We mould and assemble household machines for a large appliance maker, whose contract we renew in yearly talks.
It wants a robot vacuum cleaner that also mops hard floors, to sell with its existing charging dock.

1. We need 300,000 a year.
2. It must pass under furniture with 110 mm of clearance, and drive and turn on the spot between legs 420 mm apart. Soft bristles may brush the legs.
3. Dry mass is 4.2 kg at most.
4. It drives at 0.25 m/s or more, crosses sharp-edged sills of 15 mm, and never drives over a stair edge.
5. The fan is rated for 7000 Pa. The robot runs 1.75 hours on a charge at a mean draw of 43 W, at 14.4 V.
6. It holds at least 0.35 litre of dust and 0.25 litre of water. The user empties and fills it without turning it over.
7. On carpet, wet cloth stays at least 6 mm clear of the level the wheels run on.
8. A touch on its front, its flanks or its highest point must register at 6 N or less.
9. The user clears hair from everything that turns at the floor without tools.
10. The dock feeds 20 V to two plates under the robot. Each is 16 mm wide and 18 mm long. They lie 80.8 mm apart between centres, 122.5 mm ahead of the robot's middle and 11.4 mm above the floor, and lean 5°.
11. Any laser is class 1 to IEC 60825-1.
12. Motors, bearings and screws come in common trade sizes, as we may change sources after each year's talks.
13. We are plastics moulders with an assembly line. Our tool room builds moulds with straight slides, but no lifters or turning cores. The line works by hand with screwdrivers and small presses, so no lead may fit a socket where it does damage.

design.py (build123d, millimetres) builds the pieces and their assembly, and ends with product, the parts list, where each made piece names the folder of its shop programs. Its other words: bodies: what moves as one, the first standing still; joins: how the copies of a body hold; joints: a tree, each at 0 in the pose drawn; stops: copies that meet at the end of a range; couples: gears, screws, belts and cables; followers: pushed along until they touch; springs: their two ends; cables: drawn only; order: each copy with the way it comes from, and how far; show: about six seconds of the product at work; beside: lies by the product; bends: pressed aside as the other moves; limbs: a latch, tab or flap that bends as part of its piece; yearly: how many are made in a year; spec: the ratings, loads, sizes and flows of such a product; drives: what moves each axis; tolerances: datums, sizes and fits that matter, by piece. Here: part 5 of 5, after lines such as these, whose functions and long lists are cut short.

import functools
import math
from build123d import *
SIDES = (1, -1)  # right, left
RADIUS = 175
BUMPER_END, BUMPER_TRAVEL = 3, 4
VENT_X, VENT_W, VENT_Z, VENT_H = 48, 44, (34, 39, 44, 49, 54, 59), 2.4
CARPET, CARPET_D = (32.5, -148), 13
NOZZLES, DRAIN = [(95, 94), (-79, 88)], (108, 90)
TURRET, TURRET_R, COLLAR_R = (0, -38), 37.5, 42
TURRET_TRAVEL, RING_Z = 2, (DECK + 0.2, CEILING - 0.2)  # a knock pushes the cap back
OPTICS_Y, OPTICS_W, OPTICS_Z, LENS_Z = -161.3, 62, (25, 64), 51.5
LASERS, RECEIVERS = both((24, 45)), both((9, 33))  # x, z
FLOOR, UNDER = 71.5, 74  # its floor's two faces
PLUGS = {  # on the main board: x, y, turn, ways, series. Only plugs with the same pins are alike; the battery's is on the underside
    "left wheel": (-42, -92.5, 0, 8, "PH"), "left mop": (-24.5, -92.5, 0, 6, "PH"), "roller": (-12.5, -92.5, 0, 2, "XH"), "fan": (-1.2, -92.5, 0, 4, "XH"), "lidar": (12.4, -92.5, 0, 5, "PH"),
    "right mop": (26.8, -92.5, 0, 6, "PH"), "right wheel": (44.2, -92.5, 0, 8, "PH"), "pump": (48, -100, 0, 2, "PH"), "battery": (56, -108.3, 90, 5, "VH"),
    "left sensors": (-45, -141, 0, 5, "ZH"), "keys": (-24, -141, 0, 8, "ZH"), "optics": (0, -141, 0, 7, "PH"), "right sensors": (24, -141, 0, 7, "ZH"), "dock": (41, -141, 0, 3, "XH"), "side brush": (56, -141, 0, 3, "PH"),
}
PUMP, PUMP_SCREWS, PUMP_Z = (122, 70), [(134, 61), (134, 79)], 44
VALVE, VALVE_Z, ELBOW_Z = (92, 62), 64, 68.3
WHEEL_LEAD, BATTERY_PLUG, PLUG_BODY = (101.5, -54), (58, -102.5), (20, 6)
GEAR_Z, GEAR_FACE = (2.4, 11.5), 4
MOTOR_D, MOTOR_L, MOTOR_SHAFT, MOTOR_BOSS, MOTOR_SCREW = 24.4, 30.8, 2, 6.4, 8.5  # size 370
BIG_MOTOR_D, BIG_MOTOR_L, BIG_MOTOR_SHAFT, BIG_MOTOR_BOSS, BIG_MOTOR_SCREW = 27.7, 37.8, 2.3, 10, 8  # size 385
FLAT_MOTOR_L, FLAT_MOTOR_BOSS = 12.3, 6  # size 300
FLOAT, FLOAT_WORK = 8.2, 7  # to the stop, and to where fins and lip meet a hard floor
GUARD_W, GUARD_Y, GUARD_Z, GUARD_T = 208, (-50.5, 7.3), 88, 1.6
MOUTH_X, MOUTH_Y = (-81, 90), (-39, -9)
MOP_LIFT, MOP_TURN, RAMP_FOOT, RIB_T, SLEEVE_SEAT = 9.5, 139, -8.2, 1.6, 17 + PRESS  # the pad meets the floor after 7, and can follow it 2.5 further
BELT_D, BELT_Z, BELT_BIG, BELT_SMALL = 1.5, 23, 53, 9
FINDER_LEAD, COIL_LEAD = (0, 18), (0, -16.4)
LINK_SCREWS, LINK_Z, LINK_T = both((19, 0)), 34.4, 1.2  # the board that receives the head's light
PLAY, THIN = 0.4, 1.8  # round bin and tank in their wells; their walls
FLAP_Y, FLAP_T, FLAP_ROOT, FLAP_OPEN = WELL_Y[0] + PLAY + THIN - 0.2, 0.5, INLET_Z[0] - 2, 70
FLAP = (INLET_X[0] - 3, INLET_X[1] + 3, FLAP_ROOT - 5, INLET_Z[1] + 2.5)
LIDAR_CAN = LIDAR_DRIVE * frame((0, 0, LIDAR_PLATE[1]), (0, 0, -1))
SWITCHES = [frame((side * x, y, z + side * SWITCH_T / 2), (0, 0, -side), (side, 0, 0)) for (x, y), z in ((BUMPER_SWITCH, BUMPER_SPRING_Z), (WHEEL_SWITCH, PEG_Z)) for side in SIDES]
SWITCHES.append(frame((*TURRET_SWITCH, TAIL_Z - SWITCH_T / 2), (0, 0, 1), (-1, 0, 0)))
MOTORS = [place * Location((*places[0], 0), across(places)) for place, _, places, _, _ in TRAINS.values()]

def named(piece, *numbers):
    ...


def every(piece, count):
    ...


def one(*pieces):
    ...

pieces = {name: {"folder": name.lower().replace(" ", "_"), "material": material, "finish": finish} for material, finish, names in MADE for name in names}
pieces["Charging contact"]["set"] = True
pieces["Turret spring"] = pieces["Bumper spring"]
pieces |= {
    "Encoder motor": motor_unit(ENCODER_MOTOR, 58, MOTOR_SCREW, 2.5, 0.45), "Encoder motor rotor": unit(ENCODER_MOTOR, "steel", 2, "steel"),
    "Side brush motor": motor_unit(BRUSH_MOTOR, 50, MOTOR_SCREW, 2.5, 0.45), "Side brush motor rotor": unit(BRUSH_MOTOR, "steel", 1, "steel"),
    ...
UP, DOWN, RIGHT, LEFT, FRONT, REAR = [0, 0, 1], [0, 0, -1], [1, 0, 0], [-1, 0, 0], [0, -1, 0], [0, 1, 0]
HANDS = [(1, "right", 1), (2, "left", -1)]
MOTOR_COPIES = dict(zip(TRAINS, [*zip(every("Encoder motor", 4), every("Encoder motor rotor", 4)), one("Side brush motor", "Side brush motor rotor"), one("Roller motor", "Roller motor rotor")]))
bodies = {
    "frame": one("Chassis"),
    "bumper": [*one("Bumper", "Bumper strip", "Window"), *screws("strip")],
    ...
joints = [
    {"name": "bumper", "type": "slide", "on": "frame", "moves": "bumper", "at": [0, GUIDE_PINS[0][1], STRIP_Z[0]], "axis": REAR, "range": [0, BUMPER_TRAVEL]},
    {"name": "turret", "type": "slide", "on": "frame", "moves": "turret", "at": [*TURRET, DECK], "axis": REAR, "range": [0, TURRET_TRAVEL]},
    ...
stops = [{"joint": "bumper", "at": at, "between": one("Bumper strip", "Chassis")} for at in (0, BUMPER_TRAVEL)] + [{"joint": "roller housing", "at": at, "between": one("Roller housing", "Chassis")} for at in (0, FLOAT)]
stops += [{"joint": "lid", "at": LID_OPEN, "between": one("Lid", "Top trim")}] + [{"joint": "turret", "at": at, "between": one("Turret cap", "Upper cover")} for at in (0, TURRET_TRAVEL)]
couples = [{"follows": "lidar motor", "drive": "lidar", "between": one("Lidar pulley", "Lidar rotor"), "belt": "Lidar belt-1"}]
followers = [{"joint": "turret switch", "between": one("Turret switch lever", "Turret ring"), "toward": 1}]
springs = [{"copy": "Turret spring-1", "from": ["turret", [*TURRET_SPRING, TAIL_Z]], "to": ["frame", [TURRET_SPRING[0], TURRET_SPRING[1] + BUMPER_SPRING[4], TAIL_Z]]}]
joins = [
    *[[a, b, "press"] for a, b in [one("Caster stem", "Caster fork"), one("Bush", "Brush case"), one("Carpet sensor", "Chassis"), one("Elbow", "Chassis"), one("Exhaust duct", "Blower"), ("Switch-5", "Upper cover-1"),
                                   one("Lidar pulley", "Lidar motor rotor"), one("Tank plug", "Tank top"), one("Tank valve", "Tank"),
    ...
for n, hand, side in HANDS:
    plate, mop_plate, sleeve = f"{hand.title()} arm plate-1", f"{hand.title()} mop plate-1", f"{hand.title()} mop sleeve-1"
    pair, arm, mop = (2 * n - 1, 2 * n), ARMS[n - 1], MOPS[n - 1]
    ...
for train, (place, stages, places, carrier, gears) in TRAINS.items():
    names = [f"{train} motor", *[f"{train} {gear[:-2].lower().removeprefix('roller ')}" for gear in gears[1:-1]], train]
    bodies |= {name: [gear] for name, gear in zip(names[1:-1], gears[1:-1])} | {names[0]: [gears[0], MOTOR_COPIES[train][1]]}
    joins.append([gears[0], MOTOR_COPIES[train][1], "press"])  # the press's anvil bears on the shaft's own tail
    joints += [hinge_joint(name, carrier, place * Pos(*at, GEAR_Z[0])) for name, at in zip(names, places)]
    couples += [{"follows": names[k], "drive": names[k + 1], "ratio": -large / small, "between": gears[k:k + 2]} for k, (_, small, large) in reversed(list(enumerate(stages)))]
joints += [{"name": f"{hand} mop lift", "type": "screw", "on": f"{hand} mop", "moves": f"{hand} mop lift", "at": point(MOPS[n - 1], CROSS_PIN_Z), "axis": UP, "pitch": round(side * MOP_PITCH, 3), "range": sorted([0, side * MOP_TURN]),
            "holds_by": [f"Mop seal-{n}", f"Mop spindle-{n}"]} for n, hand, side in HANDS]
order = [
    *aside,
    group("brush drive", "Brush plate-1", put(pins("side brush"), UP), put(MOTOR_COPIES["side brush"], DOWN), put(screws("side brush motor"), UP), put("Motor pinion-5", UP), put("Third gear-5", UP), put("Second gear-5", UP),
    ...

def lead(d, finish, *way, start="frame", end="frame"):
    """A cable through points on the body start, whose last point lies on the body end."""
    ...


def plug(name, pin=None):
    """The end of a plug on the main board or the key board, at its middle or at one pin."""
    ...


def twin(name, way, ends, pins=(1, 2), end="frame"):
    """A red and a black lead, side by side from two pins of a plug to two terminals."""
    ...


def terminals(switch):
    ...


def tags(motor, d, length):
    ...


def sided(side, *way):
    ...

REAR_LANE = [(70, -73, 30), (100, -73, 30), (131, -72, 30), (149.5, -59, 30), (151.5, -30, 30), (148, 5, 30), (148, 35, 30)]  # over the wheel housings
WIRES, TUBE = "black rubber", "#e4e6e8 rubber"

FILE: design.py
cables = [
    *twin("side brush", [(63, -134, 26), (72, -129, 21.6)], tags(MOTORS[4], MOTOR_D, MOTOR_L), (1, 3)),
    *twin("roller", [(-13, -80, 33), (-15, -62, 34), (-26, -50, 33), (-32, -40, 31.6), (-38.5, -37, 32)], tags(MOTORS[5], BIG_MOTOR_D, BIG_MOTOR_L), end="roller housing"),
    *[lead(1, colour, plug("lidar", 2 + k), (13 - 1.2 * k, -80, 33), (10 - 1.2 * k, -60, 37), (9 - 1.2 * k, TURRET[1] - 6, LINK_Z + LINK_T + 1.5)) for k, colour in enumerate(("red rubber", WIRES, TUBE), -1)],  # 5 V, ground and data
    *[lead(0.8, colour, (x, TURRET[1] - 6, LINK_Z + LINK_T + 1.5), (x, TURRET[1] - 13, 36), (x, TURRET[1] + COIL_LEAD[1], 31.5), (x, TURRET[1] + COIL_LEAD[1], 26.5), (x, TURRET[1] - 15.5, BELT_Z + 1))
      for x, colour in ((0.5, "red rubber"), (-0.5, WIRES))],
    *twin("lidar", [(4, -85, 35), (-14, -82, 41.6), (-24, -78, 42.3)], tags(LIDAR_CAN, MOTOR_D, FLAT_MOTOR_L), (4, 5)),
    *twin("pump", [(58, -84, 31), *REAR_LANE, (143, 54, 29), (135, 63, 27)], [(PUMP[0] + 7.7, PUMP[1] + side, 26) for side in SIDES]),
    # The cover has two leads, of eight and seven cores. Each lies in a loop 150 long, and is plugged in while the cover is held over the chassis.
    lead(3, WIRES, plug("keys"), (-33, -138, 26), (-60, -133.5, 27), (-84, -125, 27), (-91, -114, 27), (-80, -108, 27), (-58, -106, 29), (-42, -99, 30), (-24, -98.5, 28), (-16, -102, 27.1), plug("main board")),
    lead(2.8, WIRES, plug("optics"), (0, -146, 28), (-2, -150, 35), (-9, -146, 43), (-30, -141.5, 43), (-56, -138, 43), (-66, -135, 50), (-56, -140, 56), (-30, -143, 53), (-9, -144, 52), (0, -148, LENS_Z), (0, -153.3, LENS_Z)),
    *twin("turret", [(-31, -100, 25), (-56, -88, 24.5), (-88, -68, 23), (-101, -45, 23), (-99, -10, 23), (-80, 2, 23), (-64, 4, 23.2)], terminals(SWITCHES[4])),
    *[{"d": 0.8, "finish": "red rubber", "through": [["lidar", [side * 0.6, TURRET[1] + y, z], heading] for y, z, heading in ((12.8, 19.2, REAR), (FINDER_LEAD[1], 16.5, DOWN), (14, 11, FRONT))]} for side in SIDES],
    lead(2.8, WIRES, plug("fan"), (-14, -92, 25), (-40, -90, 24.5), (-58, -82, 27), *sided(-1, *REAR_LANE, (142, 58, 29), (124, 75, 28), (100, 85, 28), (70, 92, 28), (45, 103, 29), (18.5, 124, 31))),
    lead(1.6, WIRES, plug("right sensors"), (27, -148, 33), (31, -149.5, 46), (*CARPET, FLOOR - 5)),
    # water: from the tank's floor through valve, elbow and pump to a nozzle over each pad
    lead(4, TUBE, (*VALVE, VALVE_Z - 9), (90, 60, 47), (82, 53, 44), (75, 47, 52), (73, 45, FLOOR - THIN - 1), start="tank", end="tank"),
    lead(4, TUBE, (VALVE[0] + 9, VALVE[1], ELBOW_Z), (109, 62, 68), (118, 63, 64.5), (122, 65, PUMP_Z + 12)),
    lead(4, TUBE, (114, 78, 50), (105, 81, 47), (97, 87, 49), (94.5, 93, 57), (*NOZZLES[0], FLOOR - 6)),
    lead(4, TUBE, (114, 78, 44), (98, 86, 40), (70, 93, 35), (45, 98.5, 35), (0, 99, 35), (-45, 98.5, 36), (-68, 92, 45), (-77, 89, 55), (*NOZZLES[1], FLOOR - 6)),
]
for k, colour in enumerate(["red rubber"] * 2 + [TUBE] + [WIRES] * 2, -2):  # the battery's cores, 18 AWG: plus, thermistor, minus
    (x, y), tail = (BATTERY_PLUG[0] + 3 * k, BATTERY_PLUG[1]), PLUGS["battery"][1] + 3 * k - 1
    cables += [lead(1.8, colour, plug("battery", k + 3), (51, tail - 1, 62), (42, tail - 1, 60), (40, tail + 1, 51), (46, -104 + k, 48), (x - 3, y + 1, 56.5), (x, y, FLOOR - 9)),
               lead(1.8, colour, (x, y, UNDER + 4), (x - 2, y + 0.5, 81.5), (x - 11, y + 4, 81), (x - 16, -93.3, 78))]
for n, hand, side in HANDS:
    sensors = plug(f"{hand} sensors")
    cables += [
        lead(3, WIRES, plug(f"{hand} wheel"), *sided(side, (56, -83, 28.5), (72, -70, 27), (90, -61.5, 27.5), (101, -57.5, 35), (99.5, -56.5, 44)), end=f"{hand} arm"),
        *twin(f"{hand} wheel", sided(side, (56, -83, 30), (76, -71, 30), (94, -64, 29), (100, -48, 28), (103, -30, 27), (113, -20, 27), (120, -21, 26.8)), terminals(SWITCHES[n + 1]), (7, 8)),
        lead(2.6, WIRES, plug(f"{hand} mop"), *sided(side, (42, -90, 25), (58, -82, 27), *REAR_LANE, (145, 60, 28), (139, 85, 25), (126.6, 97, 23.7))),
        lead(1.6, "red rubber", plug("dock", 2 - side), (42, -148, 33), (41, -148.5, 42), *([(43, -138, 54)] if side > 0 else [(22, -143, 50), (-12, -143, 58), (-34, -135, 58.5)]), *sided(side, (47.3, -125, 66), (46.8, -122.2, 82.1))),
        lead(1.6, WIRES, sensors, *sided(side, (46, -148.5, 33), (50, -148.5, 46), (52, -144.5, FLOOR - 6))),
        *twin(f"{hand} bumper", sided(side, (39, -101, 26), (54, -98, 26), (72, -97, 28), (95, -92, 30), (110, -88.5, 28), (117, -91.5, 26.8)), terminals(SWITCHES[n - 1])),
        lead(1.6, WIRES, sensors, *sided(side, (48, -128, 27), (54, -108, 27), (63, -84, 28), *REAR_LANE[1:4], (153, -38, 32), (156, -20, 45), (157, -14, FLOOR - 6))),
        lead(1.6, WIRES, sensors, *sided(side, (48, -128, 27), (54, -108, 27), (63, -84, 28), *REAR_LANE[1:], (147, 56, 32), (145, 66, 46), (139, 70, 57), (129, 70, 60.5), (126, 70, FLOOR - 6))),
        *[lead(0.8, colour, *sided(side, (5, -153.3, 48 + way), (10, -149, 48 + way), (20, -146.5, 46 + way), (LASERS[0][0] + 1.5 * way, OPTICS_Y + 12, LASERS[0][1]))) for way, colour in zip(SIDES, ("red rubber", WIRES))],
        lead(1.2, WIRES, *sided(side, (3, -153.3, 46.5), (6, -150.5, 43), (9, -150.5, 36), (9, -153.3, RECEIVERS[0][1]))),
    ]

product = {
    "name": "Robot vacuum cleaner and mop",
    "yearly": 300000,
    "pieces": pieces,
    "bodies": bodies,
    "joins": joins,
    "joints": joints,
    "stops": stops,
    "couples": couples,
    "followers": followers,
    "springs": springs,
    "bends": [one("Bellows", "Roller housing")],  # its front flange goes with the spout
    "limbs": [{"name": "inlet flap", "of": "Inlet flap-1", "box": [[FLAP[0] - 1, FLAP_Y - 1, FLAP_ROOT], [FLAP[1] + 1, FLAP_Y + 2, FLOOR]], "at": [0, FLAP_Y + FLAP_T / 2, FLAP_ROOT], "axis": LEFT, "range": [0, FLAP_OPEN]}],
    "drives": [
        *[{"joint": f"{hand} wheel", "by": list(MOTOR_COPIES[f"{hand} wheel"]), "rated": 0.2, "peak": 0.8, "speed": 490} for _, hand, _ in HANDS],
        *[{"joint": f"{hand} mop", "by": list(MOTOR_COPIES[f"{hand} mop"]), "rated": 0.15, "peak": 0.45, "speed": 1080} for _, hand, _ in HANDS],
        {"joint": "side brush", "by": MOTOR_COPIES["side brush"], "rated": 0.04, "peak": 0.2, "speed": 1320},
        {"joint": "roller", "by": MOTOR_COPIES["roller"], "rated": 0.06, "peak": 0.25, "speed": 7000},
        {"joint": "lidar", "by": one("Lidar motor", "Lidar motor rotor"), "rated": 0.003, "peak": 0.008, "speed": 1800},
        {"joint": "fan", "by": one("Blower", "Blower impeller"), "rated": 0.009, "peak": 0.02, "speed": 204000},
    ],
    # Rails on the main board: 14.4 V from the battery, 12 A, by two 18 AWG cores a pole and a 15 A fuse; 14.4 V for the motors, 11 A at their limits, through a switch that the controller
    # opens on the power key, a wheel switch or a reset by its watchdog; 5 V 2 A from a step-down converter, which battery and dock feed through a diode each; 3.3 V 0.4 A from a linear regulator.
    # The power key or the dock starts the converter, and the controller holds it on; switched off, the robot draws 0.1 mA.
    # The dock's 20 V feed a charger that needs no controller: 16.8 V and 2 A, 0.2 A into a flat pack, with a timer and the battery's thermistor. The battery unplugs under the bottom cover.
    # The encoder motors and the sensors unplug at sockets of their own, which are not drawn: XH 6 at a motor, ZH 3 at a drop sensor, ZH 4 at the carpet sensor, PH 7 at the camera. The light receiver's two are drawn: SH 3 from the main board, SH 4 from the sending coil.
    # Wheels and mops: a DRV8871 bridge each, limited to 1 A, with Hall encoders and wheel switches on the controller's inputs, by the plugs of their names.
    # Roller, side brush, pump (0.3 A) and lidar motor (0.2 A at 5 V): a low-side switch and a freewheel diode each, by the plugs of their names. The controller reads the current of roller and
    # side brush, and stops them on a jam; besides, a comparator limits the roller to 3 A, and a resettable fuse the side brush to 0.35 A.
    # Fan: 3 A into its own driver, with set speed and speed pulses, by the plug "fan". Range finder: 5 V through the coils, and range and angle by light to the receiver, by the plug "lidar".
    # Drop sensors and carpet sensor: inputs, by the two sensor plugs. Camera, and from its board line lasers and dock receivers: plug "optics". Keys, and from their board bumper and turret switches: plug "keys".
    # Signals: a sounder on the main board, from the computer's amplifier. The controller holds reverse to 0.15 m/s. There are no brakes, and no stop button but the power key.
    "cables": cables,
    "tolerances": {f"{use} pinion": {"features": [{"at": [0, 0, GEAR_FACE / 2], "size": [-0.01, 0]}]} for use in ("Motor", "Roller")},  # 0.01 to 0.03 tight on a shaft that is up to 0.01 under size
    "order": order,
    "beside": [*every("Mop pad", 2), *every("Hook tape", 2), *every("Mop disc", 2), *named("Magnet 6", 5, 6), "Side brush hub-1", *every("Bristles", 3)],
    "show": [
        {"move": {"lidar": 720, "fan": -1440, "inlet flap": FLAP_OPEN, "caster": 180, "right mop lift": MOP_TURN, "left mop lift": -MOP_TURN, "roller housing": FLOAT_WORK}, "seconds": 1},
        {"move": {"lidar": 2520, "fan": -5040, "right wheel": -540, "left wheel": 540, "roller": 1800, "side brush": -1080, "right mop": -900, "left mop": 900, "caster roller": 1400}, "seconds": 2.5, "steady": True},
        {"move": {"lidar": 3240, "bumper": BUMPER_TRAVEL, "turret": TURRET_TRAVEL, "right arm": -25, "left arm": -25, "roller housing": 0}, "seconds": 1},
        {"move": {"lidar": 4320, "bumper": 0, "turret": 0, "right arm": 0, "left arm": 0, "right wheel": -180, "left wheel": 900, "caster": 270, "right mop lift": 0, "left mop lift": 0, "inlet flap": 0}, "seconds": 1.5},
    ],
    "spec": {"size": [2 * RADIUS, None, None], "grams": 3760, "volts": 14.4, "watts": 43, "run_hours": 1.75,
             "flows": [{"of": "air", "in": [0, MOUTH_Y[1] - 3, GUARD_Z - 1], "out": [-VENT_X, 166, VENT_Z[2]], "open": {"inlet flap": FLAP_OPEN}, "bore": 2}]},
}
